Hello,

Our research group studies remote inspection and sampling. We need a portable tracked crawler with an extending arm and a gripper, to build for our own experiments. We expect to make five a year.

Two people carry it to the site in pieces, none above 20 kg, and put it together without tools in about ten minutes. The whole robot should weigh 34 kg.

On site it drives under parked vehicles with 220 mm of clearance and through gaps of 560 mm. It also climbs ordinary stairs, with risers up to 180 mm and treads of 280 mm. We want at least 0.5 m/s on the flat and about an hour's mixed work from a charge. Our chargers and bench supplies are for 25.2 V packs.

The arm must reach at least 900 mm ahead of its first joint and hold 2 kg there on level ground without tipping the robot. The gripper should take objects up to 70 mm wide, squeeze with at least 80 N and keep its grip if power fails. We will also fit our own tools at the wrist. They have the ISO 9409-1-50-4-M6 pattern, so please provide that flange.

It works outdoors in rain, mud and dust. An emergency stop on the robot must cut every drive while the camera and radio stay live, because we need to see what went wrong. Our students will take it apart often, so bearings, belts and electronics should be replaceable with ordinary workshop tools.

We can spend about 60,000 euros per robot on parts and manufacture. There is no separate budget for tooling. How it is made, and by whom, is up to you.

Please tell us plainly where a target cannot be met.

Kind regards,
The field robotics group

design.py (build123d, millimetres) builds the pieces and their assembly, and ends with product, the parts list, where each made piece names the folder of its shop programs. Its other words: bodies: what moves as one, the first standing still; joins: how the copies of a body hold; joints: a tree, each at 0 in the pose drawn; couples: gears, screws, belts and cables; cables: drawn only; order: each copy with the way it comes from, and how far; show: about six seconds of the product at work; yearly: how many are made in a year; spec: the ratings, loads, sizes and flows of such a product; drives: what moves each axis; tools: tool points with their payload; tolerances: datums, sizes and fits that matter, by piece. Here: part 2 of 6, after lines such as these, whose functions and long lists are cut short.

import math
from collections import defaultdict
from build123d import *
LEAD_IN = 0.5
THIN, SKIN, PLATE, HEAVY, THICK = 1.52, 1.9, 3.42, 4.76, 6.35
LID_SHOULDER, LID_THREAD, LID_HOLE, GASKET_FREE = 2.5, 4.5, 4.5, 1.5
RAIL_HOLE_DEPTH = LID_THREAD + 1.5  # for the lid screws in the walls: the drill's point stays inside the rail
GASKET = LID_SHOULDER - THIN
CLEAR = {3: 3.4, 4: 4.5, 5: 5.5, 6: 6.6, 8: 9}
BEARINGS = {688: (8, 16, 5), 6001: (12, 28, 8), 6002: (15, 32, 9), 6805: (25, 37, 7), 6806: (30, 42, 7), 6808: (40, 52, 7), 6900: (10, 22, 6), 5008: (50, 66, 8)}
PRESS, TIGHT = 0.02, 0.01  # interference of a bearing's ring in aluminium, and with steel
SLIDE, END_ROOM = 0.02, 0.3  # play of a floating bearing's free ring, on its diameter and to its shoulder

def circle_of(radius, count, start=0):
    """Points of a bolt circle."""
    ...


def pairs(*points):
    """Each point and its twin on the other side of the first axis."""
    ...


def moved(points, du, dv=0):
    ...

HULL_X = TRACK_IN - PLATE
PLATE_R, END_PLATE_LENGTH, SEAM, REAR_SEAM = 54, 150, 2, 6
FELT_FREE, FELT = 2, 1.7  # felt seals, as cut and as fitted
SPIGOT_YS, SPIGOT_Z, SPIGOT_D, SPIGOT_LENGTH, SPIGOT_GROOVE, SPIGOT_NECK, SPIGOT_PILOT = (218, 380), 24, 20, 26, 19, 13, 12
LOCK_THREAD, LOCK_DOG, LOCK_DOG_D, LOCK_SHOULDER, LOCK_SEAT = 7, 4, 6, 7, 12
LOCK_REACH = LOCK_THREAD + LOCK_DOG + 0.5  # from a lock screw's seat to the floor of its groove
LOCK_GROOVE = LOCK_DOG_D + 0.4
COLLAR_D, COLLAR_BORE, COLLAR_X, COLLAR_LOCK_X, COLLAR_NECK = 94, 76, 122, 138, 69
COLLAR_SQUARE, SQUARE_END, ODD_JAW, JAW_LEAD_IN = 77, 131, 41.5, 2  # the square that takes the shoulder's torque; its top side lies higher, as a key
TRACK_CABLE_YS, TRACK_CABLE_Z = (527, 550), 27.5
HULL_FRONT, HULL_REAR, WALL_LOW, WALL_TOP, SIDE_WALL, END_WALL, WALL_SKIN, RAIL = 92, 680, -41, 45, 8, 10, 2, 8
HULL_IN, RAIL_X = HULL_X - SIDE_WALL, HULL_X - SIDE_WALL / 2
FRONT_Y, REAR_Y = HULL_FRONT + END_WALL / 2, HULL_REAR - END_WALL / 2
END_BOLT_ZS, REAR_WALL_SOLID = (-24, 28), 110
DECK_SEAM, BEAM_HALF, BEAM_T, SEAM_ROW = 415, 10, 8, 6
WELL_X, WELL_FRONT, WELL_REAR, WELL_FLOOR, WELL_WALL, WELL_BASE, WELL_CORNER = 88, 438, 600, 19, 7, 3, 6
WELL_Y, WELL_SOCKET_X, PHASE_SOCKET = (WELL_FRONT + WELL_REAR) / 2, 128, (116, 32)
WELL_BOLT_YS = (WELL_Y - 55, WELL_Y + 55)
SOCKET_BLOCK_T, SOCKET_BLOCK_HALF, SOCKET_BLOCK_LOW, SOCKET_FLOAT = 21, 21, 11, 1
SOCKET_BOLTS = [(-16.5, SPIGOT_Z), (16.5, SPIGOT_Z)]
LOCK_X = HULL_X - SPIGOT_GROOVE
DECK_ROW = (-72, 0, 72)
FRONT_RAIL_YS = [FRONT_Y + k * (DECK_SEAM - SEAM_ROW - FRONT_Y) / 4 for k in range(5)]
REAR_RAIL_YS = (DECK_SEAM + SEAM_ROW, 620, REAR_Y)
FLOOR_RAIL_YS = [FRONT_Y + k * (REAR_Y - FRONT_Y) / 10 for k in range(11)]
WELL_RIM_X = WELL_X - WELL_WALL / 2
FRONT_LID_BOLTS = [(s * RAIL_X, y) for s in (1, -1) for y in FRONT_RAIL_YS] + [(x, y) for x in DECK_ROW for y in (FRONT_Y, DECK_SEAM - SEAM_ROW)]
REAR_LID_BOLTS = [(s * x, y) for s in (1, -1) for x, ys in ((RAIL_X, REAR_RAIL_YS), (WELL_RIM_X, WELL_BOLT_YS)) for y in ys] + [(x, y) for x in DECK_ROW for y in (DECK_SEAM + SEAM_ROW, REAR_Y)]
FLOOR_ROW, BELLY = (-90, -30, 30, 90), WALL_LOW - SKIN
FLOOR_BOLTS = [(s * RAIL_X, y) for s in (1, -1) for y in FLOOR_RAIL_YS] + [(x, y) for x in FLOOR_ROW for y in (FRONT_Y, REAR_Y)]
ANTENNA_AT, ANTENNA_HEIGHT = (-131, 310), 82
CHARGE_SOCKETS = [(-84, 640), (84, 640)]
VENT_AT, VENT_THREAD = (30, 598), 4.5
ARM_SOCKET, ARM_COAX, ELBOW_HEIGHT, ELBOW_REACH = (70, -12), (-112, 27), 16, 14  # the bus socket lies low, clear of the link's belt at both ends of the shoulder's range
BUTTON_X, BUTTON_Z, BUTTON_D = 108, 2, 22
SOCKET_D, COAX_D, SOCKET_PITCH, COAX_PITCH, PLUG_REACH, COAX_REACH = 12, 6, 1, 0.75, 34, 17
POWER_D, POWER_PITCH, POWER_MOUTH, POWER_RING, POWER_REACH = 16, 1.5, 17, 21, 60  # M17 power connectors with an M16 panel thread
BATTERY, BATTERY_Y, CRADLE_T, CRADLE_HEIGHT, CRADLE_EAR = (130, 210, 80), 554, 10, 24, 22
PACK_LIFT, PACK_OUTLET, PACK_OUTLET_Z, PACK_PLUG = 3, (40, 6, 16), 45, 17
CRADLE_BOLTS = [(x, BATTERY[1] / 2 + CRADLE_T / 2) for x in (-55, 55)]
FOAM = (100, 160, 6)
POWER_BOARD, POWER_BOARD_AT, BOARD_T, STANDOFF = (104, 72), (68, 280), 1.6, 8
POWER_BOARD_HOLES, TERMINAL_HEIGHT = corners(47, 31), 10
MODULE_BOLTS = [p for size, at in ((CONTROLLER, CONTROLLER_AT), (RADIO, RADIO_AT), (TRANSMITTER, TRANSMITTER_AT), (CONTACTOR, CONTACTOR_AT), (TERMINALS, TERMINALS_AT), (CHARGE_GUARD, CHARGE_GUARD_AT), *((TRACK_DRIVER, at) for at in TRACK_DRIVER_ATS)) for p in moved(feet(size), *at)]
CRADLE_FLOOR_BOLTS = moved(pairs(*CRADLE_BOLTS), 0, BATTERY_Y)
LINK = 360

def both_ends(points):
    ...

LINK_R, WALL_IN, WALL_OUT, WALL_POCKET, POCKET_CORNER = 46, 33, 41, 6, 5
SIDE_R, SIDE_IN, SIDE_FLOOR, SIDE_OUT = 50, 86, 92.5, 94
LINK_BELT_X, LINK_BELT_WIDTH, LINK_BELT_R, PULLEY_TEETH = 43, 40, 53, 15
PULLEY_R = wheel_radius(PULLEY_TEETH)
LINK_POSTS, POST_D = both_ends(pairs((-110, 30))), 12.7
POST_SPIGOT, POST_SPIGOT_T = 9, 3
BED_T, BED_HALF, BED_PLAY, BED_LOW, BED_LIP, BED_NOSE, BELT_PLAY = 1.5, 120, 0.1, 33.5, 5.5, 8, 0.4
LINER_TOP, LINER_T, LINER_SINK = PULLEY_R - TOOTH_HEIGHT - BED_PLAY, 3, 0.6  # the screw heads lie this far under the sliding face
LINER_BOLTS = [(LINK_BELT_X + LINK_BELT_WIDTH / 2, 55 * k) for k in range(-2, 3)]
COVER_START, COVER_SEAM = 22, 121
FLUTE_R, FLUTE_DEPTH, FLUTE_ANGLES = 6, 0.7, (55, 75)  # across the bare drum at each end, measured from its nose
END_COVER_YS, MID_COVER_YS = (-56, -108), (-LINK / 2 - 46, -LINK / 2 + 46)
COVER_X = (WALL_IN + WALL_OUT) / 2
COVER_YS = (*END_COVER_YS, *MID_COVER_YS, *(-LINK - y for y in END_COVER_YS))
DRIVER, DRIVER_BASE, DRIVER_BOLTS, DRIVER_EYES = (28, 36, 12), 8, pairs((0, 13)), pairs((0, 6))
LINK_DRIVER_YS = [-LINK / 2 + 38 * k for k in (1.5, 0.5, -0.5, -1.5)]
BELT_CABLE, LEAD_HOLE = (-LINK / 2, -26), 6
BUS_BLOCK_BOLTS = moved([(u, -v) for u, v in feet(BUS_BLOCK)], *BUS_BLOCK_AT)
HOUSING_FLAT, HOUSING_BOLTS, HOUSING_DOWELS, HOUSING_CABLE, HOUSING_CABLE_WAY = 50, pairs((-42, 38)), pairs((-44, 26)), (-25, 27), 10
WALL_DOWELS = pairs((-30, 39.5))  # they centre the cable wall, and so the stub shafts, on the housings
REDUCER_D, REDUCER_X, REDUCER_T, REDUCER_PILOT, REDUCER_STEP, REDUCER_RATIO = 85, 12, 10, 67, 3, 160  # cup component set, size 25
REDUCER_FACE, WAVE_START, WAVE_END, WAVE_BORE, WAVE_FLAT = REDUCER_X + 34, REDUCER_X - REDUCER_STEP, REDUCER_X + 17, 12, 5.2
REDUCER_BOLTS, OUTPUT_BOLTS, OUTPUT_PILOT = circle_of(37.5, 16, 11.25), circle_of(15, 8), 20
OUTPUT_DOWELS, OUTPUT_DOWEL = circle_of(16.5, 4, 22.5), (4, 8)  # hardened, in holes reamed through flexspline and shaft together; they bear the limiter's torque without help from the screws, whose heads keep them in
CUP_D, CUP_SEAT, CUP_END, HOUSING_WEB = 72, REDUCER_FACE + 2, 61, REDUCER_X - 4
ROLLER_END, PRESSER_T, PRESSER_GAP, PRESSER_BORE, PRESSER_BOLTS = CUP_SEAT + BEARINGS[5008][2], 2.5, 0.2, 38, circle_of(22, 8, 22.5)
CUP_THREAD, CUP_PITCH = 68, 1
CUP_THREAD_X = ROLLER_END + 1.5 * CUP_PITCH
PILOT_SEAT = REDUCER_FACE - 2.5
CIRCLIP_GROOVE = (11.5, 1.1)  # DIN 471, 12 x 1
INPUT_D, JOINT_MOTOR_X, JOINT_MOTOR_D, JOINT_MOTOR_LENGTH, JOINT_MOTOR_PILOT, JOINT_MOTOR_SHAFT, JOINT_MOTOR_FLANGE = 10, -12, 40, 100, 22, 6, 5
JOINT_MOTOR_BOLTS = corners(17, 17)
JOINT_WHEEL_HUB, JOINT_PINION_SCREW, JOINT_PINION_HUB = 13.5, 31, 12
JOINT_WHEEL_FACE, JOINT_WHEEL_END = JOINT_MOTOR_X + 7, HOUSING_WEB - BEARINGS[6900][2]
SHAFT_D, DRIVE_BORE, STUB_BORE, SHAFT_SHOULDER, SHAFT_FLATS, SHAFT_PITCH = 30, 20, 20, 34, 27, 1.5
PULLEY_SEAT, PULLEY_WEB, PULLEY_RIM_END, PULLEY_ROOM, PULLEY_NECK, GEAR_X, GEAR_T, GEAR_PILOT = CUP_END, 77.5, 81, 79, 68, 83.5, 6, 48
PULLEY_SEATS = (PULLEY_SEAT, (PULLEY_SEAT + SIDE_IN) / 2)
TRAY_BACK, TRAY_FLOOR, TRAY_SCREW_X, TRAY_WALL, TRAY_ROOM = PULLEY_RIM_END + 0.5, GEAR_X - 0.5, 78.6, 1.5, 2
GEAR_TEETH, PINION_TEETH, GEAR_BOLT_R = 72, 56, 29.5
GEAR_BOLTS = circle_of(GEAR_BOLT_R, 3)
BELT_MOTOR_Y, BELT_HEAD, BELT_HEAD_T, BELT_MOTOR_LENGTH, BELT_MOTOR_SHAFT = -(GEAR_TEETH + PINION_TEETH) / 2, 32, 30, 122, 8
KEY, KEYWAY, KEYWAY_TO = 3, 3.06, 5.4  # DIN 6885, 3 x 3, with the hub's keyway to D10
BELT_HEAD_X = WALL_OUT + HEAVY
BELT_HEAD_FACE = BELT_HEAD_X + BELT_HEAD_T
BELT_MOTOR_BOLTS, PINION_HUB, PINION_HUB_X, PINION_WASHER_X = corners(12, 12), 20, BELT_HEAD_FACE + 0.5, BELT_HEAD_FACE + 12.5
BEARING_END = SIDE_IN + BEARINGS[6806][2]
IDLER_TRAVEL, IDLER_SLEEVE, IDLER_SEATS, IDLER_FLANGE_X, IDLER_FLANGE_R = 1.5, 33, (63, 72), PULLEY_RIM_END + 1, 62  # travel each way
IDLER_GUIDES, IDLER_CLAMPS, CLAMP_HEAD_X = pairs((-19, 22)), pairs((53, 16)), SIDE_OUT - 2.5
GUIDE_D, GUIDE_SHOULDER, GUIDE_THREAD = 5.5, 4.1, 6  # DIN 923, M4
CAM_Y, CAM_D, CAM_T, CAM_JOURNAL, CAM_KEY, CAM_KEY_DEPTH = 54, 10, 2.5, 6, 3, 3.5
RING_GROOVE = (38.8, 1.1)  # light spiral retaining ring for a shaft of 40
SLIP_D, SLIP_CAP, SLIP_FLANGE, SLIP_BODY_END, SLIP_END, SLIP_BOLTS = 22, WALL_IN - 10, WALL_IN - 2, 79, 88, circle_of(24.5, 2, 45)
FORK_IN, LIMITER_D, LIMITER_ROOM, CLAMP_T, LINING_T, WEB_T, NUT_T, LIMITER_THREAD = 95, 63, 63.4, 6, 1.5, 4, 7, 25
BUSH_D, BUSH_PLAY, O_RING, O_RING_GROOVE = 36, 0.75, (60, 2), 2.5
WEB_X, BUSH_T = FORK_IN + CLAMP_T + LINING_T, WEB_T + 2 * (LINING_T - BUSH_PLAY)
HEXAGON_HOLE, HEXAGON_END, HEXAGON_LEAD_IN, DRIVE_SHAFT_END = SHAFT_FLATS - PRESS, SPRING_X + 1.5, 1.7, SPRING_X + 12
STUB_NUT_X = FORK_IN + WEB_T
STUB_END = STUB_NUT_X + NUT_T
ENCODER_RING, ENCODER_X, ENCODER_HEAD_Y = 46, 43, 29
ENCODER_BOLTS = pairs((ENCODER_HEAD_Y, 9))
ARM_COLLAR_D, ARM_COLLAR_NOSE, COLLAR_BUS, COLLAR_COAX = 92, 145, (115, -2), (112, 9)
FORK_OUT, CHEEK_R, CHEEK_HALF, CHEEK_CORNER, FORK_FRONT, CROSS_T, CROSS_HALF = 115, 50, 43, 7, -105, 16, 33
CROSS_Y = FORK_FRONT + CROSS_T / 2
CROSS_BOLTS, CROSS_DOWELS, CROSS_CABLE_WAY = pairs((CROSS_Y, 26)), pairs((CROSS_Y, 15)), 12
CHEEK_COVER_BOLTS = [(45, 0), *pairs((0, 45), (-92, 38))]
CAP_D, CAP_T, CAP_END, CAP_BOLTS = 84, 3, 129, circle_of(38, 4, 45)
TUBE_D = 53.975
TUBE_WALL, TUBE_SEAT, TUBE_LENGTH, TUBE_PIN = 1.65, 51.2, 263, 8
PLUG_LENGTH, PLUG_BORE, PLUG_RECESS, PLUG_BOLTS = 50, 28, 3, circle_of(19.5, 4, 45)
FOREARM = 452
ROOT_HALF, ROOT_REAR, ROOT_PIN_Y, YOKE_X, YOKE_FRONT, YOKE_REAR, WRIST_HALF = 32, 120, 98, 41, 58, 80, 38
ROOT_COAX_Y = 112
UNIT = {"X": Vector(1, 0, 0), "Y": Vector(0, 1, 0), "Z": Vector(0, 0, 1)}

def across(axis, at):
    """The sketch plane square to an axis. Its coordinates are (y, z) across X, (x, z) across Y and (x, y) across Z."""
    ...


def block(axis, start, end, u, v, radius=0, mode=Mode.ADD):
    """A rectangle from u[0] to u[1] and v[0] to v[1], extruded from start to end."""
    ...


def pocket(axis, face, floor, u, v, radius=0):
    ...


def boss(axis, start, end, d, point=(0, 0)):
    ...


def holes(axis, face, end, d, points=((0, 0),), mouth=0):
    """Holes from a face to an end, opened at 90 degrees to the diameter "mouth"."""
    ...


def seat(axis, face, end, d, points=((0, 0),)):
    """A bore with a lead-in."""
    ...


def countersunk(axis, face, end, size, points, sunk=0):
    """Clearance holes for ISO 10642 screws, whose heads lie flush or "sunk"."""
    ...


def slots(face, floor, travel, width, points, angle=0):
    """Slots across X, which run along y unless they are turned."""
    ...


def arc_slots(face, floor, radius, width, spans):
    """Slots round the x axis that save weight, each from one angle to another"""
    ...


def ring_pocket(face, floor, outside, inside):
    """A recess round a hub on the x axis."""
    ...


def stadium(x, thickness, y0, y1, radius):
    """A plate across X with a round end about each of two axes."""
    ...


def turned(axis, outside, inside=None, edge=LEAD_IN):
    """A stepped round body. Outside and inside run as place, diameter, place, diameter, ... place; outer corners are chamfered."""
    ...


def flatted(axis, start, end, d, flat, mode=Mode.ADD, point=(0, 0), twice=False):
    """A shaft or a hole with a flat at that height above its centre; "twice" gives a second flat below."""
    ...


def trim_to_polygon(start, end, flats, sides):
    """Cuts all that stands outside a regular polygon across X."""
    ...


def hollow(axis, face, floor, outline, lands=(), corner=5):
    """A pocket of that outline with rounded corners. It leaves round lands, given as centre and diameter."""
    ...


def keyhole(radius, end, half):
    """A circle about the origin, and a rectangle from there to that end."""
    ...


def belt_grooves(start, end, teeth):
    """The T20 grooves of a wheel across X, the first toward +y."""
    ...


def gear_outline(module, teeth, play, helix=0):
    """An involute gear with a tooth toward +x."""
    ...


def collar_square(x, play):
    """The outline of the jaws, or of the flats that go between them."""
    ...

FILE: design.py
# ---------------------------------------------------------------- hull

def side_wall():
    """The wall on the +x side. Its pockets face the track unit and clear the screw heads there."""
    low, high, floor, notch = WALL_LOW + RAIL, WALL_TOP - RAIL, HULL_IN + WALL_SKIN, WELL_FLOOR - WELL_BASE
    well_front, well_rear = WELL_FRONT - WELL_WALL, WELL_REAR + WELL_WALL
    block("X", HULL_IN, HULL_X, (HULL_FRONT, HULL_REAR), (WALL_LOW, WALL_TOP))
    pocket("X", HULL_X, HULL_IN, (well_front - 0.2, well_rear + 0.2), (notch, WALL_TOP + 10), 4)
    land = SOCKET_BLOCK_HALF + 2
    for start, end in ((HULL_FRONT + 18, SPIGOT_YS[0] - land), (SPIGOT_YS[0] + land, SPIGOT_YS[1] - land), (well_rear + 8, HULL_REAR - 16)):
        pocket("X", HULL_X, floor, (start, end), (low, high), 6)
    pocket("X", HULL_X, floor, (SPIGOT_YS[0] - land - 12, well_rear), (low, notch - RAIL), 6)
    holes("X", HULL_X, HULL_IN, SPIGOT_D + 2 * SOCKET_FLOAT, [(y, SPIGOT_Z) for y in SPIGOT_YS])
    countersunk("X", HULL_X, HULL_IN, 4, [(y, z) for y in (FRONT_Y, REAR_Y) for z in END_BOLT_ZS] + [p for y in SPIGOT_YS for p in moved(SOCKET_BOLTS, y)])
    countersunk("X", HULL_X, HULL_IN, 3, [(DECK_SEAM, WALL_TOP - BEAM_T / 2)])
    holes("Z", WALL_TOP, WALL_TOP - RAIL_HOLE_DEPTH, 3, [(RAIL_X, y) for y in (*FRONT_RAIL_YS, *REAR_RAIL_YS)])
    holes("Z", notch, notch - 6.5, 3, [(RAIL_X, y) for y in WELL_BOLT_YS])
    holes("Z", WALL_LOW, WALL_LOW + 6, 3, [(RAIL_X, y) for y in FLOOR_RAIL_YS])


def make_left_wall():
    with BuildPart() as wall:
        side_wall()
    return wall.part


def make_right_wall():
    with BuildPart() as wall:
        side_wall()
        mirror(about=Plane.YZ, mode=Mode.REPLACE)
    return wall.part


def end_wall(outer, inner, middle):
    """A wall across the hull, pocketed from the inside on either side of its solid middle."""
    y = (outer + inner) / 2
    block("Y", outer, inner, (-HULL_IN, HULL_IN), (WALL_LOW, WALL_TOP))
    for u in ((13 - HULL_IN, -middle / 2), (middle / 2, HULL_IN - 13)):
        pocket("Y", inner, outer + math.copysign(WALL_SKIN, inner - outer), u, (WALL_LOW + RAIL, WALL_TOP - RAIL), 6)
    for side in (1, -1):
        holes("X", side * HULL_IN, side * (HULL_IN - 11), 4, [(y, z) for z in END_BOLT_ZS])
    holes("Z", WALL_TOP, WALL_TOP - RAIL_HOLE_DEPTH, 3, [(x, y) for x in DECK_ROW])
    holes("Z", WALL_LOW, WALL_LOW + 6, 3, [(x, y) for x in FLOOR_ROW])


def make_front_wall():
    with BuildPart() as wall:
        end_wall(HULL_FRONT, HULL_FRONT + END_WALL, RAIL)
        holes("Y", HULL_FRONT, HULL_FRONT + END_WALL, POWER_D + 0.3, [ARM_SOCKET])
        holes("Y", HULL_FRONT, HULL_FRONT + END_WALL, COAX_D + 0.3, [ARM_COAX])
    return wall.part


def make_rear_wall():
    """Solid behind the lithium pack, where its weight also counts most against the arm's."""
    with BuildPart() as wall:
        end_wall(HULL_REAR, HULL_REAR - END_WALL, REAR_WALL_SOLID)
        holes("Y", HULL_REAR, HULL_REAR - END_WALL, BUTTON_D + 0.5, [(s * BUTTON_X, BUTTON_Z) for s in (1, -1)])  # IEC 60947-5-1, 22 mm
    return wall.part


def make_deck_beam():
    """Lies under the seam of the two lids"""
    with BuildPart() as beam:
        block("Z", -BEAM_T, 0, (-HULL_IN, HULL_IN), (-BEAM_HALF, BEAM_HALF))
        for start, end in zip((5 - HULL_IN, *DECK_ROW), (*DECK_ROW, HULL_IN - 5)):
            pocket("Z", -BEAM_T, -WALL_SKIN, (start + 7, end - 7), (3 - BEAM_HALF, BEAM_HALF - 3), 5)
        holes("Z", 0, -6.5, 3, pairs(*[(x, SEAM_ROW) for x in DECK_ROW]))
        for side in (1, -1):
            holes("X", side * HULL_IN, side * (HULL_IN - 10), 3, [(0, -BEAM_T / 2)])
    return beam.part


def make_deck_well():
    """The recess in the rear deck where a track unit's two plugs go in."""
    half, low = (WELL_REAR - WELL_FRONT) / 2, WELL_FLOOR - WELL_BASE
    ys = [y - WELL_Y for y in WELL_BOLT_YS]
    with BuildPart() as well:
        block("Z", low, WALL_TOP, (WELL_X - WELL_WALL, HULL_X), (-half - WELL_WALL, half + WELL_WALL))
        fillet(well.edges().filter_by(Axis.X).group_by(Axis.Z)[0], 4)
        pocket("Z", WALL_TOP, WELL_FLOOR, (WELL_X, HULL_X + 10), (-half, half), WELL_CORNER)
        holes("Z", WALL_TOP, WALL_TOP - 7, 3, [(WELL_RIM_X, y) for y in ys])
        countersunk("Z", WELL_FLOOR, low, 3, [(RAIL_X, y) for y in ys])
        holes("Y", -half - WELL_WALL, -half, POWER_D, [PHASE_SOCKET])
        holes("Y", half + WELL_WALL, half, SOCKET_D, [(WELL_SOCKET_X, TRACK_CABLE_Z)])
    return well.part


def make_right_deck_well():
    with BuildPart() as well:
        add(make_deck_well())
        mirror(about=Plane.YZ, mode=Mode.REPLACE)
    return well.part


def socket_block():
    seat_z = SPIGOT_Z + SPIGOT_NECK / 2 + LOCK_REACH
    block("X", HULL_IN - SOCKET_BLOCK_T, HULL_IN, (-SOCKET_BLOCK_HALF, SOCKET_BLOCK_HALF), (SOCKET_BLOCK_LOW, WALL_TOP), 2)
    holes("X", HULL_IN, HULL_IN - 11, 4, SOCKET_BOLTS)
    holes("Z", WALL_TOP, seat_z, LOCK_SEAT, [(LOCK_X, 0)])
    holes("Z", seat_z, SPIGOT_Z, 8, [(LOCK_X, 0)])


def make_socket_block():
    """Its round bore places a track unit by the front spigot."""
    with BuildPart() as socket:
        socket_block()
        seat("X", HULL_IN, HULL_IN - SOCKET_BLOCK_T + 2, SPIGOT_D, [(0, SPIGOT_Z)])
    return socket.part


def make_slotted_block():
    """Holds the rear spigot in height only, so that any track unit fits any hull"""
    with BuildPart() as socket:
        socket_block()
        with BuildSketch(across("X", HULL_IN)):
            with Locations((0, SPIGOT_Z)):
                SlotCenterToCenter(2 * SOCKET_FLOAT, SPIGOT_D + 0.04)
        extrude(amount=2 - SOCKET_BLOCK_T, mode=Mode.SUBTRACT)
    return socket.part


def make_hull_floor():
    with BuildPart() as floor:
        block("Z", 0, SKIN, (-HULL_X, HULL_X), (HULL_FRONT, HULL_REAR), 1)
        holes("Z", 0, SKIN, CLEAR[3], FLOOR_BOLTS + MODULE_BOLTS)
        holes("Z", 0, SKIN, CLEAR[4], CRADLE_FLOOR_BOLTS)
        holes("Z", 0, SKIN, 4.2, moved(POWER_BOARD_HOLES, *POWER_BOARD_AT))  # self-clinching M3 standoffs
    return floor.part


def make_skid_plate():
    """Doubles the belly under the lithium pack"""
    x, y = BATTERY[0] / 2 + 7, BATTERY[1] / 2 + CRADLE_T + 1
    with BuildPart() as plate:
        block("Z", -SKIN, 0, (-x, x), (BATTERY_Y - y, BATTERY_Y + y), 10)
        holes("Z", -SKIN, 0, CLEAR[4], CRADLE_FLOOR_BOLTS)
    return plate.part


def well_notches(thickness):
    for side in (1, -1):
        pocket("Z", 0, thickness, (side * WELL_X, side * (HULL_X + 10)), (WELL_FRONT, WELL_REAR), WELL_CORNER)


def make_front_lid():
    with BuildPart() as lid:
        block("Z", 0, THIN, (-HULL_X, HULL_X), (HULL_FRONT, DECK_SEAM - 0.5), 1)
        holes("Z", THIN, 0, LID_HOLE, FRONT_LID_BOLTS)
        holes("Z", THIN, 0, LOCK_SEAT, [(s * LOCK_X, y) for s in (1, -1) for y in SPIGOT_YS])
        holes("Z", THIN, 0, COAX_D + 0.3, [ANTENNA_AT])
    return lid.part


def make_rear_lid():
    with BuildPart() as lid:
        block("Z", 0, THIN, (-HULL_X, HULL_X), (DECK_SEAM + 0.5, HULL_REAR), 1)
        well_notches(THIN)
        holes("Z", THIN, 0, LID_HOLE, REAR_LID_BOLTS)
        holes("Z", THIN, 0, SOCKET_D + 0.3, [*CHARGE_SOCKETS, VENT_AT])
    return lid.part


def make_lid_gasket():
    """One frame under both lids, with a collar round each lock screw"""
    rim = WELL_X - WELL_WALL
    with BuildPart() as gasket:
        block("Z", 0, GASKET_FREE, (-HULL_X, HULL_X), (HULL_FRONT, HULL_REAR), 1)
        well_notches(GASKET_FREE)
        pocket("Z", 0, GASKET_FREE, (-HULL_IN, HULL_IN), (HULL_FRONT + END_WALL, DECK_SEAM - BEAM_HALF), 2)
        pocket("Z", 0, GASKET_FREE, (-rim, rim), (DECK_SEAM + BEAM_HALF, WELL_REAR + 3 * WELL_WALL), 2)
        pocket("Z", 0, GASKET_FREE, (-HULL_IN, HULL_IN), (WELL_REAR + WELL_WALL, HULL_REAR - END_WALL), 2)
        for side in (1, -1):
            for y in SPIGOT_YS:
                block("Z", 0, GASKET_FREE, (side * (HULL_IN - SOCKET_BLOCK_T), side * RAIL_X), (y - 10, y + 10), 2)
                holes("Z", 0, GASKET_FREE, LOCK_SEAT, [(side * LOCK_X, y)])
        holes("Z", 0, GASKET_FREE, LID_HOLE, FRONT_LID_BOLTS + REAR_LID_BOLTS)
    return gasket.part


def make_battery_cradle():
    """Holds one end of the pack on a ledge, clear of the floor"""
    x, y = BATTERY[0] / 2 + 0.3, BATTERY[1] / 2 + 0.3
    with BuildPart() as cradle:
        block("Z", 0, CRADLE_HEIGHT, (-x - 7, x + 7), (y - CRADLE_EAR, y + CRADLE_T - 0.3), 2)
        pocket("Z", CRADLE_HEIGHT, PACK_LIFT, (-x, x), (0, y), 5.5)
        holes("Z", 0, 12, 4, CRADLE_BOLTS)
    return cradle.part


def make_battery_pad():
    """Foam under the rear lid that presses the pack into its cradles"""
    x, y = VENT_AT[0], VENT_AT[1] - BATTERY_Y
    with BuildPart() as pad:
        block("Z", -FOAM[2], 0, (-FOAM[0] / 2, FOAM[0] / 2), (-FOAM[1] / 2, FOAM[1] / 2), 8)
        pocket("Z", -FOAM[2], 0, (x - 11, FOAM[0]), (y - 11, y + 11), 8)
    return pad.part


def make_power_board():
    with BuildPart() as board:
        block("Z", 0, BOARD_T, (-POWER_BOARD[0] / 2, POWER_BOARD[0] / 2), (-POWER_BOARD[1] / 2, POWER_BOARD[1] / 2))
        holes("Z", 0, BOARD_T, 3.2, POWER_BOARD_HOLES)
    return board.part


# ---------------------------------------------------------------- first link

def link_pocket(face, floor, half, lands):
    """The pocket along a link plate. It leaves a land for each post, and the lands listed, as centre, length and height."""
    posts = [((y, math.copysign(half, z)), POST_D + 4, 2 * (half - abs(z)) + POST_D + 4) for y, z in LINK_POSTS]
    with BuildSketch(across("X", face)) as outline:
        with Locations((-LINK / 2, 0)):
            SlotCenterToCenter(LINK, 2 * half)
        for centre, length, height in posts + lands:
            with Locations(centre):
                if length == height:
                    Circle(length / 2, mode=Mode.SUBTRACT)
                else:
                    RectangleRounded(length, height, POCKET_CORNER, mode=Mode.SUBTRACT)
        offset(amount=-POCKET_CORNER)
        offset(amount=POCKET_CORNER)
    extrude(outline.sketch, floor - face, dir=UNIT["X"], mode=Mode.SUBTRACT)


def post_seats(face, back):
    """Reamed recesses for the spigots of the posts, whose screws come from the plate's back."""
    holes("X", face, face + math.copysign(POST_SPIGOT_T + 0.5, back - face), POST_SPIGOT, LINK_POSTS, POST_SPIGOT + 0.6)
    countersunk("X", back, face, 5, LINK_POSTS)


def link_wall(lands):
    """What the two inner walls of the link have in common"""
    floor = WALL_OUT - WALL_POCKET
    stadium(WALL_IN, WALL_OUT - WALL_IN, 0, -LINK, LINK_R)
    link_pocket(WALL_OUT, floor, LINK_R - 7.5, lands + [(p, 16, 16) for p in both_ends(HOUSING_BOLTS)] + [((BELT_MOTOR_Y, 0), BELT_HEAD + 3, BELT_HEAD + 2)])
    holes("X", WALL_OUT, floor, BELT_HEAD - 10, [(BELT_MOTOR_Y, 0)])
    countersunk("X", WALL_OUT, WALL_IN, 5, both_ends(HOUSING_BOLTS))
    post_seats(WALL_OUT, WALL_IN)
    holes("X", WALL_OUT, WALL_IN, 3, moved(BELT_MOTOR_BOLTS, BELT_MOTOR_Y))
    holes("X", floor, WALL_IN, LEAD_HOLE, [BELT_CABLE])
    for side in (1, -1):
        holes("Z", side * LINK_R, side * (LINK_R - RAIL_HOLE_DEPTH), 3, [(COVER_X, y) for y in COVER_YS])


def make_drive_wall():
    """Takes the cups of both strain wave gears and, by dowels, their torque; it also carries the four drivers."""
    with BuildPart() as wall:
        link_wall([(p, 2 * HOUSING_FLAT, 2 * LINK_R) for p in both_ends([(0, 0)])] + [((y, 0), 13, 20) for y in LINK_DRIVER_YS])
        seat("X", WALL_IN, WALL_OUT, CUP_D, both_ends([(0, 0)]))
        holes("X", WALL_IN, WALL_OUT, 6, both_ends(HOUSING_DOWELS), 6.6)
        holes("X", WALL_IN, WALL_IN + 6, 3, [p for y in LINK_DRIVER_YS for p in moved(DRIVER_EYES, y)])
    return wall.part


def make_cable_wall():
    """Carries the inner bearings of the stub shafts, the slip rings, the encoder heads and the bus block."""
    _, outside, width = BEARINGS[6806]
    with BuildPart() as wall:
        link_wall([(p, outside + 14, outside + 14) for p in both_ends([(0, 0)])] + [(p, 50, 28) for p in both_ends([(ENCODER_HEAD_Y, 0)])] + [(p, 13, 13) for p in both_ends(WALL_DOWELS)])
        holes("X", WALL_IN, WALL_OUT, 6, both_ends(WALL_DOWELS), 6.6)
        seat("X", WALL_OUT, WALL_OUT - width, outside - PRESS, both_ends([(0, 0)]))
        holes("X", WALL_OUT, WALL_IN, outside - 4, both_ends([(0, 0)]))
        holes("X", WALL_OUT, WALL_IN, 3, both_ends(ENCODER_BOLTS + SLIP_BOLTS))
        holes("X", WALL_OUT - WALL_POCKET, WALL_IN, CLEAR[3], BUS_BLOCK_BOLTS)
        holes("X", WALL_OUT, WALL_IN, LEAD_HOLE, both_ends([(ENCODER_HEAD_Y, 0)]))
    return wall.part


def make_joint_housing():
    """The drum between the walls at each end of the link. The motor sits on its flat side; its web carries the circular spline and the input shaft."""
    outside = BEARINGS[6900][1]
    lip, floor = JOINT_WHEEL_END - 1.5, HOUSING_WEB - 2
    with BuildPart() as housing:
        with BuildSketch(across("X", -WALL_IN)):
            Circle(LINK_R)
            Rectangle(HOUSING_FLAT, 2 * LINK_R, align=(Align.MAX, Align.CENTER))
            with Locations(*pairs(*[circle_of(LINK_R + FLUTE_R - FLUTE_DEPTH, 1, angle)[0] for angle in FLUTE_ANGLES])):
                Circle(FLUTE_R, mode=Mode.SUBTRACT)
        extrude(amount=2 * WALL_IN)
        holes("X", -WALL_IN, HOUSING_WEB, 2 * LINK_R - 5)
        boss("X", floor, HOUSING_WEB, 50)
        boss("X", lip, HOUSING_WEB, outside + 6)
        seat("X", WALL_IN, REDUCER_X, REDUCER_D + 0.02)
        holes("X", REDUCER_X, REDUCER_X - 2, REDUCER_PILOT - 1)
        holes("X", REDUCER_X, HOUSING_WEB, 34)
        seat("X", HOUSING_WEB, JOINT_WHEEL_END, outside - PRESS)
        holes("X", lip, JOINT_WHEEL_END, outside - 4)
        holes("X", REDUCER_X, HOUSING_WEB, CLEAR[4], REDUCER_BOLTS)
        for side in (1, -1):
            holes("X", side * WALL_IN, side * (WALL_IN - 11), 5, HOUSING_BOLTS)
        holes("X", WALL_IN, WALL_IN - 8.5, 6, HOUSING_DOWELS, 6.6)
        holes("X", -WALL_IN, 8.5 - WALL_IN, 6, WALL_DOWELS, 6.6)
        seat("Y", -HOUSING_FLAT, -30, JOINT_MOTOR_PILOT, [(JOINT_MOTOR_X, 0)])
        holes("Y", -HOUSING_FLAT, -30, 3, moved(JOINT_MOTOR_BOLTS, JOINT_MOTOR_X))
        for side in (1, -1):
            pocket("Y", -HOUSING_FLAT, -39.5, (-18, 20), (side * 23, side * 60), 5)
            pocket("Y", -HOUSING_FLAT, -32, (-18, 20), (side * 33, side * 60), 5)
        holes("Y", -HOUSING_FLAT, -19, HOUSING_CABLE_WAY, pairs(HOUSING_CABLE))
    return housing.part


def make_gear_cup():
    """Centred on the circular spline. It holds the gear's grease and, in its nose, the crossed roller bearing behind a thread M68 x 1"""
    start, outside = REDUCER_X + REDUCER_T, BEARINGS[5008][1]
    with BuildPart() as cup:
        turned("X", (start, REDUCER_D - 2, WALL_IN - 0.2, CUP_D - 0.03, CUP_END),
               (start, REDUCER_PILOT, CUP_SEAT - 3, outside - 4, CUP_SEAT, outside - PRESS, ROLLER_END - PRESSER_GAP, CUP_THREAD - CUP_PITCH, CUP_THREAD_X, CUP_THREAD, CUP_END))
        holes("X", start, start + 8.5, 4, REDUCER_BOLTS)
    return cup.part


def make_presser_ring():
    """Screwed into the gear cup with a pin spanner, it clamps the crossed roller's outer ring on its shoulder with 6 kN"""
    bore, outside, _ = BEARINGS[5008]
    with BuildPart() as ring:
        turned("X", (ROLLER_END, outside - 0.5, CUP_THREAD_X + PRESSER_GAP, CUP_THREAD, CUP_END), (ROLLER_END, outside - 5.5, ROLLER_END + 1, bore + 7, CUP_END), 0.3)
        holes("X", CUP_END, CUP_END - 2.5, 2.5, circle_of(31, 4))
    return ring.part


def make_presser_flange():
    """Eight screws draw it onto the crossed roller's inner ring, which stands proud of the drive shaft's journal"""
    end = ROLLER_END + PRESSER_T
    with BuildPart() as flange:
        turned("X", (ROLLER_END, BEARINGS[5008][0] + 4, end), (ROLLER_END, PRESSER_BORE, end), 0)
        holes("X", end, ROLLER_END, CLEAR[3], PRESSER_BOLTS)
    return flange.part

def make_input_shaft():
    """Flats drive from the bevel wheel to the wave generator; a screw holds the one, a circlip the other"""
    start, groove_end = JOINT_WHEEL_FACE + 0.5, WAVE_END + CIRCLIP_GROOVE[1]
    journal, _, width = BEARINGS[688]
    with BuildPart() as shaft:
        turned("X", (start, INPUT_D, HOUSING_WEB, JOINT_WHEEL_HUB, WAVE_START, WAVE_BORE, WAVE_END, CIRCLIP_GROOVE[0], groove_end, WAVE_BORE, groove_end + 2, INPUT_D, PILOT_SEAT, journal, PILOT_SEAT + width), edge=0.3)
        pocket("X", start, JOINT_WHEEL_END + 0.5, (-WAVE_BORE, WAVE_BORE), (flat_of(INPUT_D), WAVE_BORE))
        pocket("X", groove_end + 2, WAVE_START, (-WAVE_BORE, WAVE_BORE), (WAVE_FLAT, WAVE_BORE))
        holes("X", start, start + 10, 4)
    return shaft.part


def make_link_side():
    """Carries the outer bearings of both joints. Its land at the shoulder stands inside the belt gear; those at the elbow carry the idler's hub."""
    _, outside, width = BEARINGS[6806]
    with BuildPart() as plate:
        stadium(SIDE_IN, SIDE_OUT - SIDE_IN, 0, -LINK, SIDE_R)
        take_up = [(p, 9, 9) for p in moved(IDLER_GUIDES, -LINK)] + [((CAM_Y - LINK - 1, 0), 16, 45)]
        link_pocket(SIDE_IN, SIDE_FLOOR, SIDE_R - 3, [(p, outside + 10, outside + 10) for p in both_ends([(0, 0)])] + take_up)
        ring_pocket(SIDE_IN, GEAR_X + GEAR_T + 1, outside + 12, GEAR_PILOT - 1)
        seat("X", SIDE_IN, SIDE_IN + width, outside - PRESS, both_ends([(0, 0)]))
        holes("X", SIDE_IN, SIDE_OUT, outside - 4, both_ends([(0, 0)]))
        post_seats(SIDE_IN, SIDE_OUT)
        holes("X", SIDE_IN, SIDE_OUT, 4, moved(IDLER_GUIDES, -LINK))
        holes("X", SIDE_IN, SIDE_OUT, CAM_JOURNAL, [(CAM_Y - LINK, 0)], CAM_JOURNAL + 0.6)
        for floor, slot_width in ((SIDE_IN, CLEAR[4] + 0.3), (CLAMP_HEAD_X, 8)):  # cam and clamp screws lie flush, behind the fork's cheek
            slots(SIDE_OUT, floor, 2 * IDLER_TRAVEL, slot_width, moved(IDLER_CLAMPS, -LINK))
    return plate.part


def make_link_post():
    """Its spigots centre the side plate on the wall."""
    start, end, spigot = WALL_OUT - POST_SPIGOT_T, SIDE_IN + POST_SPIGOT_T, POST_SPIGOT - 0.02
    with BuildPart() as post:
        turned("X", (start, spigot, WALL_OUT, POST_D, SIDE_IN, spigot, end), edge=0.3)
        holes("X", start, start + 13.5, 5)
        holes("X", end, end - 13.5, 5)
    return post.part


def make_slide_bed():
    """An H-section rail on two posts. With its liner it backs one run of a link belt over a stair's edge, and its lips keep the belt in line"""
    top, floor, inner, outer = LINER_TOP + BED_LIP, LINER_TOP - LINER_T, WALL_OUT + BED_PLAY, SIDE_IN - BED_PLAY
    lane = (LINK_BELT_X - BELT_PLAY, LINK_BELT_X + LINK_BELT_WIDTH + BELT_PLAY)
    ears = [(y + LINK / 2, z) for y, z in LINK_POSTS if z > 0]
    with BuildPart() as bed:
        block("X", inner, outer, (-BED_HALF, BED_HALF), (BED_LOW, top))
        for y, z in ears:
            block("X", inner, outer, (y - 9.5, y + 9.5), (z - 9, floor))
        pocket("Z", top, floor, lane, (-LINK, LINK))
        pocket("Z", 0, floor - BED_T, lane, (-LINK, LINK))
        for side in (1, -1):
            pocket("Z", top, LINER_TOP, (WALL_OUT, SIDE_IN), (side * (BED_HALF - BED_NOSE), side * LINK))
        for point in LINER_BOLTS:
            boss("Z", floor, BED_LOW, 7, point)
        holes("Z", floor, BED_LOW, 3, LINER_BOLTS)
        holes("X", WALL_OUT, SIDE_IN, POST_D + 0.1, ears)
    return bed.part


def make_bed_liner():
    """The strip on which the belt's nylon-faced teeth slide, at a friction of 0.2"""
    floor = LINER_TOP - LINER_T
    with BuildPart() as liner:
        block("Z", floor, LINER_TOP, (LINK_BELT_X, LINK_BELT_X + LINK_BELT_WIDTH), (-BED_HALF, BED_HALF))
        chamfer(liner.edges().filter_by(Axis.X).group_by(Axis.Z)[-1], LINER_T / 2)
        countersunk("Z", LINER_TOP, floor, 3, LINER_BOLTS, LINER_SINK)
    return liner.part


def make_gearhead_pad():
    """Lifts a belt motor off the wall, so that its pinion lies outside the pulley"""
    half = BELT_HEAD / 2
    with BuildPart() as pad:
        block("X", WALL_OUT, BELT_HEAD_X, (-half, half), (-half, half), 3)
        holes("X", WALL_OUT, BELT_HEAD_X, BELT_HEAD - 10)
        holes("X", WALL_OUT, BELT_HEAD_X, CLEAR[3], BELT_MOTOR_BOLTS)
    return pad.part


def make_gear_tray():
    """Shuts a link belt's gears in with their grease. It is screwed to the gearhead, and its rim is bedded in sealant on the side plate"""
    head, back = BELT_HEAD_FACE, TRAY_BACK

    def outline(x, margin):
        with BuildSketch(across("X", x), mode=Mode.PRIVATE) as gears:
            Circle(GEAR_TEETH / 2 + margin)
            with Locations((BELT_MOTOR_Y, 0)):
                Circle(PINION_TEETH / 2 + margin)
            fillet([v for v in gears.vertices() if abs(v.Y) > 1], 10 - margin)
        return gears.sketch

    with BuildPart() as tray:
        extrude(outline(back, TRAY_ROOM + TRAY_WALL), SIDE_FLOOR - back)
        extrude(outline(TRAY_FLOOR, TRAY_ROOM), SIDE_FLOOR - TRAY_FLOOR, mode=Mode.SUBTRACT)
        block("X", head, back, (BELT_MOTOR_Y - 16.5, BELT_MOTOR_Y + 16.5), (-16.5, 16.5), 3)
        holes("X", TRAY_FLOOR, back, PULLEY_NECK + 1)
        holes("X", TRAY_FLOOR, head, PINION_HUB + 2, [(BELT_MOTOR_Y, 0)])
        holes("X", TRAY_FLOOR, head, CLEAR[3], moved(BELT_MOTOR_BOLTS, BELT_MOTOR_Y))
        holes("X", TRAY_FLOOR, TRAY_SCREW_X, 6, moved(BELT_MOTOR_BOLTS, BELT_MOTOR_Y))
    return tray.part


def make_pulley_seal():
    """Greased felt, glued to the gear tray"""
    return make_ring(PULLEY_NECK + 10, PULLEY_NECK + 1, FELT_FREE)


def link_cover(start, end, ys):
    block("Z", LINK_R + GASKET, LINK_R + LID_SHOULDER, (-WALL_OUT, WALL_OUT), (start, end), 2)
    holes("Z", LINK_R + GASKET, LINK_R + LID_SHOULDER, LID_HOLE, [(s * COVER_X, y) for s in (1, -1) for y in ys])


def make_cover_gasket():
    """Lies under the three covers of the link, and closes their seams"""
    top, middle = LINK_R + GASKET_FREE, -LINK / 2
    with BuildPart() as gasket:
        block("Z", LINK_R, top, (-WALL_OUT, WALL_OUT), (COVER_START - LINK, -COVER_START), 2)
        for side in (1, -1):
            pocket("Z", LINK_R, top, (-WALL_IN, WALL_IN), (middle + side * (LINK / 2 - HOUSING_FLAT), middle + side * (LINK / 2 - COVER_SEAM + 8)), 4)
        pocket("Z", LINK_R, top, (-WALL_IN, WALL_IN), (-COVER_SEAM - 8, COVER_SEAM + 8 - LINK), 4)
        holes("Z", LINK_R, top, LID_HOLE, [(s * COVER_X, y) for s in (1, -1) for y in COVER_YS])
    return gasket.part


def make_end_cover():
    with BuildPart() as cover:
        link_cover(-COVER_START, SEAM / 2 - COVER_SEAM, END_COVER_YS)
    return cover.part


def make_middle_cover():
    with BuildPart() as cover:
        link_cover(-COVER_SEAM - SEAM / 2, COVER_SEAM + SEAM / 2 - LINK, MID_COVER_YS)
    return cover.part


def make_drive_shaft():
    """From the flexspline, through the crossed roller bearing, to the torque limiter, which is pressed on a hexagon; M25 x 1.5 at the end. The input shaft's 688 bearing floats in its pilot."""
    journal, (_, outside, width), (dowel, length) = BEARINGS[5008][0], BEARINGS[688], OUTPUT_DOWEL
    floor = PILOT_SEAT + width + END_ROOM
    with BuildPart() as shaft:
        turned("X", (PILOT_SEAT, OUTPUT_PILOT - 0.02, REDUCER_FACE, journal + 4, CUP_SEAT, journal + TIGHT, ROLLER_END - PRESSER_GAP, PRESSER_BORE - 0.1, ROLLER_END + PRESSER_T, SHAFT_SHOULDER, PULLEY_SEAT, LIMITER_THREAD, DRIVE_SHAFT_END),
               (PILOT_SEAT, outside + SLIDE, floor, outside - 3, floor + 1, 0, ROLLER_END + PRESSER_T, DRIVE_BORE, DRIVE_SHAFT_END))
        turned("X", (ROLLER_END, SHAFT_D, HEXAGON_END), (ROLLER_END, DRIVE_BORE, HEXAGON_END), HEXAGON_LEAD_IN)
        holes("X", REDUCER_FACE, REDUCER_FACE + 10.1, 6, OUTPUT_BOLTS)
        holes("X", REDUCER_FACE, REDUCER_FACE + length - 2, dowel, OUTPUT_DOWELS, dowel + 0.6)
        holes("X", ROLLER_END - PRESSER_GAP, REDUCER_FACE, 3, PRESSER_BOLTS)
        trim_to_polygon(FORK_IN - 0.5, HEXAGON_END, SHAFT_FLATS, 6)
    return shaft.part


def make_stub_shaft():
    """Carries the other side of a joint, and houses its slip ring; M30 x 1.5 at the end."""
    start = WALL_OUT - BEARINGS[6806][2]
    with BuildPart() as shaft:
        turned("X", (start, SHAFT_D, WALL_OUT, SHAFT_SHOULDER, PULLEY_SEAT, SHAFT_D, STUB_END), (start, SLIP_D + 1, SLIP_BODY_END + 1, STUB_BORE, STUB_END), 2 * LEAD_IN)
        for side in (1, -1):
            pocket("X", FORK_IN - 0.5, STUB_END, (-SHAFT_D, SHAFT_D), (side * SHAFT_FLATS / 2, side * SHAFT_D))
    return shaft.part


def spacer_ring(start, end, edge, outside=SHAFT_SHOULDER):
    turned("X", (start, outside, end), (start, SHAFT_D + 0.1, end), edge)


def make_shaft_sleeve():
    with BuildPart() as sleeve:
        spacer_ring(0, PULLEY_SEATS[1] - PULLEY_SEATS[0] - BEARINGS[6806][2], 0.3)
    return sleeve.part


def make_elbow_sleeve():
    """Passes through the idler's hub, with room for its travel"""
    with BuildPart() as sleeve:
        spacer_ring(PULLEY_SEAT, SIDE_IN, 0.2, IDLER_SLEEVE)
    return sleeve.part


def make_shaft_washer():
    with BuildPart() as washer:
        spacer_ring(BEARING_END, FORK_IN, 0)
    return washer.part


def make_belt_pulley():
    """Drives a link belt. It runs on two bearings, each pressed in from its own side, and its web closes the gear tray."""
    outside, width = BEARINGS[6806][1] - PRESS, BEARINGS[6806][2]
    end = SIDE_IN - 0.5
    with BuildPart() as pulley:
        turned("X", (LINK_BELT_X, 2 * PULLEY_R, PULLEY_RIM_END, PULLEY_NECK, GEAR_X, GEAR_PILOT - 0.05, end),
               (LINK_BELT_X, PULLEY_ROOM, PULLEY_SEAT, outside, PULLEY_SEAT + width, 39, PULLEY_SEATS[1], outside, end))
        belt_grooves(LINK_BELT_X, PULLEY_RIM_END, PULLEY_TEETH)
        ring_pocket(PULLEY_SEAT, PULLEY_WEB, PULLEY_ROOM, GEAR_PILOT)
        ring_pocket(PULLEY_RIM_END, TRAY_BACK - FELT, PULLEY_ROOM, PULLEY_NECK)
        holes("X", GEAR_X, PULLEY_WEB, 4, GEAR_BOLTS)
    return pulley.part


def make_belt_idler():
    """The pulley at the elbow. Its two bearings are pressed in from either side of its web."""
    (_, outside, width), (first, second) = BEARINGS[6808], IDLER_SEATS
    with BuildPart() as idler:
        turned("X", (LINK_BELT_X, 2 * PULLEY_R, PULLEY_RIM_END),
               (LINK_BELT_X, PULLEY_ROOM, first, outside - PRESS, first + width, outside - 3, second, outside - PRESS, second + width, PULLEY_ROOM, PULLEY_RIM_END))
        belt_grooves(LINK_BELT_X, PULLEY_RIM_END, PULLEY_TEETH)
        for face, floor in ((first, first + width), (second + width, second)):
            ring_pocket(face, floor, PULLEY_ROOM, outside + 4.5)
    return idler.part


def make_idler_hub():
    """A hollow journal round the elbow's shaft, on a flange that slides along the side plate. The cam lies in the cross slot of its tail"""
    (journal, _, width), (first, second), (groove, groove_width) = BEARINGS[6808], IDLER_SEATS, RING_GROOVE
    (guide_y, guide_z), (_, clamp_z) = IDLER_GUIDES[0], IDLER_CLAMPS[0]
    with BuildPart() as hub:
        with BuildSketch(across("X", IDLER_FLANGE_X)) as flange:
            edge = [(IDLER_FLANGE_R, clamp_z + 4.5), (guide_y - 8, guide_z + 6.5)]
            Polygon(*edge, *[(y, -z) for y, z in edge[::-1]], align=None)
            Circle(IDLER_FLANGE_R, mode=Mode.INTERSECT)
            fillet(flange.vertices().filter_by(lambda corner: abs(corner.Y) > 1), 4)
        extrude(amount=SIDE_IN - IDLER_FLANGE_X)
        turned("X", (PULLEY_SEAT, journal, first - groove_width, groove, first, journal, second + width, journal + 3, SIDE_IN), edge=0.3)
        holes("X", PULLEY_SEAT, SIDE_IN, IDLER_SLEEVE + 2 * IDLER_TRAVEL + 0.5)
        holes("X", SIDE_IN, SIDE_IN - 0.5, BEARINGS[6806][1])
        pocket("X", IDLER_FLANGE_X, SIDE_IN, (26, CAM_Y - CAM_D), (-14, 14), 5)
        slots(IDLER_FLANGE_X, SIDE_IN, 2 * IDLER_TRAVEL, GUIDE_D + 0.05, IDLER_GUIDES)
        slots(SIDE_IN, SIDE_IN - CAM_T - 0.2, 2 * IDLER_TRAVEL, CAM_D, [(CAM_Y, 0)], 90)
        holes("X", SIDE_IN, IDLER_FLANGE_X, 4, IDLER_CLAMPS)
    return hub.part


def make_tension_cam(broached=True):
    """Turned from outside with a hexagon key, a quarter turn each way. It is shut in between the side plate and the hub"""
    with BuildPart() as cam:
        boss("X", SIDE_IN, SIDE_IN - CAM_T, CAM_D - 0.06, (0, IDLER_TRAVEL))
        turned("X", (SIDE_IN - 1, CAM_JOURNAL - 0.04, SIDE_OUT), edge=0.3)
        holes("X", SIDE_OUT, SIDE_OUT - CAM_KEY_DEPTH - 1.5, CAM_KEY)
        if broached:
            with BuildSketch(across("X", SIDE_OUT)):
                RegularPolygon(CAM_KEY / 2 + 0.02, 6, major_radius=False)
            extrude(amount=-CAM_KEY_DEPTH, mode=Mode.SUBTRACT)
    return cam.part


def make_belt_gear(stock=0):
    """Case-hardened; "stock" is what is left on each side of the bore for grinding."""
    with BuildPart() as gear:
        extrude(across("X", GEAR_X) * gear_outline(1, GEAR_TEETH, 0.08), GEAR_T)
        holes("X", GEAR_X, GEAR_X + GEAR_T, GEAR_PILOT - 2 * stock, mouth=GEAR_PILOT + 2 * LEAD_IN)
        arc_slots(GEAR_X, GEAR_X + GEAR_T, GEAR_BOLT_R - 0.5, 5, [(120 * k + 22, 120 * k + 98) for k in range(3)])
        countersunk("X", GEAR_X + GEAR_T, GEAR_X, 4, GEAR_BOLTS)
    return gear.part


def make_belt_pinion(stock=0, broached=True):
    """Case-hardened and ground like its gear. A key drives it, and a screw in the shaft's end keeps it on."""
    end = GEAR_X + GEAR_T + 1
    with BuildPart() as pinion:
        extrude(across("X", GEAR_X) * gear_outline(1, PINION_TEETH, 0.08).rotate(Axis.Z, 180 / PINION_TEETH), end - GEAR_X)
        boss("X", GEAR_X, PINION_HUB_X, PINION_HUB)
        fillet(pinion.edges().filter_by(GeomType.CIRCLE).filter_by(lambda edge: abs(edge.radius - PINION_HUB / 2) < 0.01 and edge.is_closed).sort_by(Axis.X)[-1], 0.5)
        holes("X", PINION_HUB_X, end, BELT_MOTOR_SHAFT - 2 * stock, mouth=BELT_MOTOR_SHAFT + 2 * LEAD_IN)
        holes("X", end, PINION_WASHER_X, 13)
        fillet(pinion.edges().filter_by_position(Axis.X, PINION_WASHER_X - 0.01, PINION_WASHER_X + 0.01).sort_by(SortBy.LENGTH)[-1], 0.5)
        if broached:
            pocket("X", PINION_HUB_X, end, (0, KEYWAY_TO), (-KEYWAY / 2, KEYWAY / 2))
        arc_slots(end, GEAR_X, 17.5, 13, [(120 * k + 32, 120 * k + 88) for k in range(3)])
    return pinion.part


def hexagon_hole(length, broached):
    with BuildSketch(across("X", 0)) as hole:
        RegularPolygon(HEXAGON_HOLE / 2, 6, major_radius=False) if broached else Circle(HEXAGON_HOLE / 2)
    extrude(hole.sketch, length, mode=Mode.SUBTRACT)


def make_clamp_plate(broached=True):
    """One of the two plates of a torque limiter: a light press fit on the shaft's hexagon, so it has no play and still follows the spring. An O-ring in its rim keeps the linings dry."""
    land = (CLAMP_T - O_RING_GROOVE) / 2
    with BuildPart() as plate:
        turned("X", (0, LIMITER_D, land, O_RING[0], CLAMP_T - land, LIMITER_D, CLAMP_T), edge=0.2)
        hexagon_hole(CLAMP_T, broached)
    return plate.part


def make_limiter_bush(broached=True):
    """Pressed on the shaft's hexagon, it centres the slipping web"""
    with BuildPart() as bush:
        turned("X", (0, BUSH_D - 0.05, BUSH_T), edge=0.3)
        hexagon_hole(BUSH_T, broached)
    return bush.part


def arm_collar(inside, pockets):
    """A nose, a groove for the lock screw, and a square whose shoulder stops on the jaws with the groove under the screw."""
    nose, half, end = COLLAR_BORE - 0.1, LOCK_GROOVE / 2, SQUARE_END - 1
    turned("X", (FORK_IN, ARM_COLLAR_D, end, nose, COLLAR_LOCK_X - half, COLLAR_NECK, COLLAR_LOCK_X + half, nose, ARM_COLLAR_NOSE), inside, 2 * LEAD_IN)
    waste = across("X", COLLAR_X) * Face.make_rect(2 * ARM_COLLAR_D, 2 * ARM_COLLAR_D) - collar_square(COLLAR_X, -0.05)
    extrude(waste, end - COLLAR_X, dir=UNIT["X"], mode=Mode.SUBTRACT)
    arc_slots(FORK_IN, COLLAR_X - 4, 39, 10, pockets)


def make_drive_collar():
    """The linings of the shoulder's torque limiter are bonded to its web."""
    with BuildPart() as collar:
        arm_collar((FORK_IN, LIMITER_ROOM, WEB_X, BUSH_D, WEB_X + WEB_T, LIMITER_ROOM, ARM_COLLAR_NOSE), [(10, 170), (190, 350)])
        turned("X", (WEB_X, BUSH_D + 4, WEB_X + WEB_T), (WEB_X, BUSH_D, WEB_X + WEB_T), 0.3)
    return collar.part


def make_cable_collar():
    """It is fitted turned end for end, so that its two leads leave toward the hull."""
    with BuildPart() as collar:
        arm_collar((FORK_IN, 24, STUB_NUT_X, LIMITER_ROOM, ARM_COLLAR_NOSE), [(-148, 148)])
        flatted("X", FORK_IN, STUB_NUT_X, SHAFT_D + 0.1, SHAFT_FLATS / 2 + 0.05, Mode.SUBTRACT, twice=True)
        holes("Y", -ARM_COLLAR_D / 2, -25, 11, [COLLAR_BUS])
        holes("Y", -ARM_COLLAR_D / 2, -25, LEAD_HOLE, [COLLAR_COAX])
    return collar.part


# ---------------------------------------------------------------- fork and tube

def fork_cheek(outer):
    with BuildSketch(across("X", FORK_IN)) as outline:
        Circle(CHEEK_R)
        Rectangle(-FORK_FRONT, 2 * CHEEK_HALF, align=(Align.MAX, Align.CENTER))
        fillet([v for v in outline.vertices() if FORK_FRONT < v.X < 0], 12)
        fillet(outline.vertices().group_by(Axis.X)[0], CHEEK_CORNER)
    return extrude(outline.sketch, outer - FORK_IN)


def cross_plate_holes(outer):
    holes("X", outer, FORK_IN, CLEAR[6], CROSS_BOLTS)
    holes("X", outer, FORK_OUT - 8, 11, CROSS_BOLTS)
    holes("X", FORK_IN, FORK_IN + 11, 6, CROSS_DOWELS, 6.6)


def make_drive_cheek():
    """The linings of the elbow's torque limiter are bonded to its web."""
    with BuildPart() as cheek:
        fork_cheek(FORK_OUT)
        hollow("X", FORK_IN, FORK_OUT - 4.5, keyhole(CHEEK_R - 3, FORK_FRONT + CROSS_T + 1, CHEEK_HALF - 3))
        pocket("X", FORK_IN, FORK_OUT - 2, (-38, FORK_FRONT + CROSS_T + 1), (3 - CHEEK_HALF, CHEEK_HALF - 3), 5)
        boss("X", FORK_IN, FORK_OUT, LIMITER_ROOM + 6)
        seat("X", FORK_IN, WEB_X, LIMITER_ROOM)
        seat("X", FORK_OUT, WEB_X + WEB_T, LIMITER_ROOM)
        holes("X", WEB_X, WEB_X + WEB_T, BUSH_D)
        holes("X", FORK_OUT, FORK_OUT - 4.5, 3, CAP_BOLTS)
        cross_plate_holes(FORK_OUT)
    return cheek.part


def make_cable_cheek():
    """Hollow under its cover: the cables run from the stub shaft to the cross plate."""
    outer = FORK_OUT - THIN
    with BuildPart() as cheek:
        fork_cheek(outer)
        hollow("X", outer, STUB_NUT_X, keyhole(CHEEK_R - 3, FORK_FRONT + CROSS_T + 1, CHEEK_HALF - 3), [(p, 8) for p in CHEEK_COVER_BOLTS[:3]])
        pocket("X", outer, STUB_NUT_X, (-70, FORK_FRONT + 2), (-8, 8), 6)
        pocket("X", STUB_NUT_X, FORK_IN + 2.5, (-28, FORK_FRONT + CROSS_T + 4), (6 - CHEEK_HALF, CHEEK_HALF - 6), 6)
        flatted("X", FORK_IN, STUB_NUT_X, SHAFT_D + 0.1, SHAFT_FLATS / 2 + 0.05, Mode.SUBTRACT, twice=True)
        holes("X", FORK_IN, STUB_NUT_X, CROSS_CABLE_WAY, [(CROSS_Y, 0)])
        holes("X", outer, outer - 6, 3, CHEEK_COVER_BOLTS)
        cross_plate_holes(outer)
    return cheek.part


def make_cheek_cover():
    with BuildPart() as cover:
        fork_cheek(FORK_IN + THIN)
        holes("X", FORK_IN, FORK_IN + THIN, CLEAR[3], CHEEK_COVER_BOLTS)
    return cover.part


def make_limiter_cap():
    """Comes off to set the elbow's slip torque"""
    with BuildPart() as cap:
        turned("X", (FORK_OUT, CAP_D, FORK_OUT + CAP_T, LIMITER_ROOM + 4, CAP_END), (FORK_OUT, LIMITER_ROOM, CAP_END - 2, 0, CAP_END))
        holes("X", FORK_OUT, FORK_OUT + CAP_T, CLEAR[3], CAP_BOLTS)
    return cap.part


def make_cross_plate():
    """The whole moment of the elbow twists the half toward the drive cheek, so that half is solid."""
    rear = FORK_FRONT + CROSS_T
    with BuildPart() as plate:
        block("Y", FORK_FRONT, rear, (-FORK_IN, FORK_IN), (-CROSS_HALF, CROSS_HALF))
        seat("Y", FORK_FRONT, FORK_FRONT + PLUG_RECESS, TUBE_SEAT)
        holes("Y", FORK_FRONT, rear - 2, PLUG_BORE)
        holes("Y", rear, FORK_FRONT, CLEAR[5], PLUG_BOLTS)
        holes("Y", rear, rear - 5, 9, PLUG_BOLTS)
        for side in (1, -1):
            pocket("Y", rear, FORK_FRONT + 2, (-27, -76), (side * 8, side * (CROSS_HALF - 3)), 5)
        holes("X", -FORK_IN, -10, CROSS_CABLE_WAY, [(CROSS_Y, 0)])  # cable way
        for side in (1, -1):
            holes("X", side * FORK_IN, side * (FORK_IN - 16.5), 6, CROSS_BOLTS)
            holes("X", side * FORK_IN, side * (FORK_IN - 10), 6, CROSS_DOWELS, 6.6)
    return plate.part


def make_tube_plug():
    """Screwed to the cross plate; the tube slides over it and is pinned."""
    rear, front = FORK_FRONT + PLUG_RECESS, FORK_FRONT - PLUG_LENGTH
    with BuildPart() as plug:
        turned("Y", (front, TUBE_SEAT - 0.06, rear), (front, TUBE_SEAT - 6, rear - 16, PLUG_BORE, rear), 2 * LEAD_IN)
        holes("Y", rear, rear - 12, 5, PLUG_BOLTS)
        holes("Z", TUBE_D, -TUBE_D, TUBE_PIN, [(0, FORK_FRONT - 0.7 * PLUG_LENGTH)])
    return plug.part


def make_forearm_tube():
    front = FORK_FRONT - TUBE_LENGTH
    with BuildPart() as tube:
        turned("Y", (front, TUBE_D, FORK_FRONT), (front, TUBE_D - 2 * TUBE_WALL, FORK_FRONT - PLUG_LENGTH - 2, TUBE_SEAT, FORK_FRONT))
        holes("Z", TUBE_D, -TUBE_D, TUBE_PIN, [(0, FORK_FRONT - 0.7 * PLUG_LENGTH), (0, ROOT_PIN_Y - FOREARM)])
        holes("Z", TUBE_D, 0, 8.5, [(0, ROOT_COAX_Y - FOREARM)])
    return tube.part
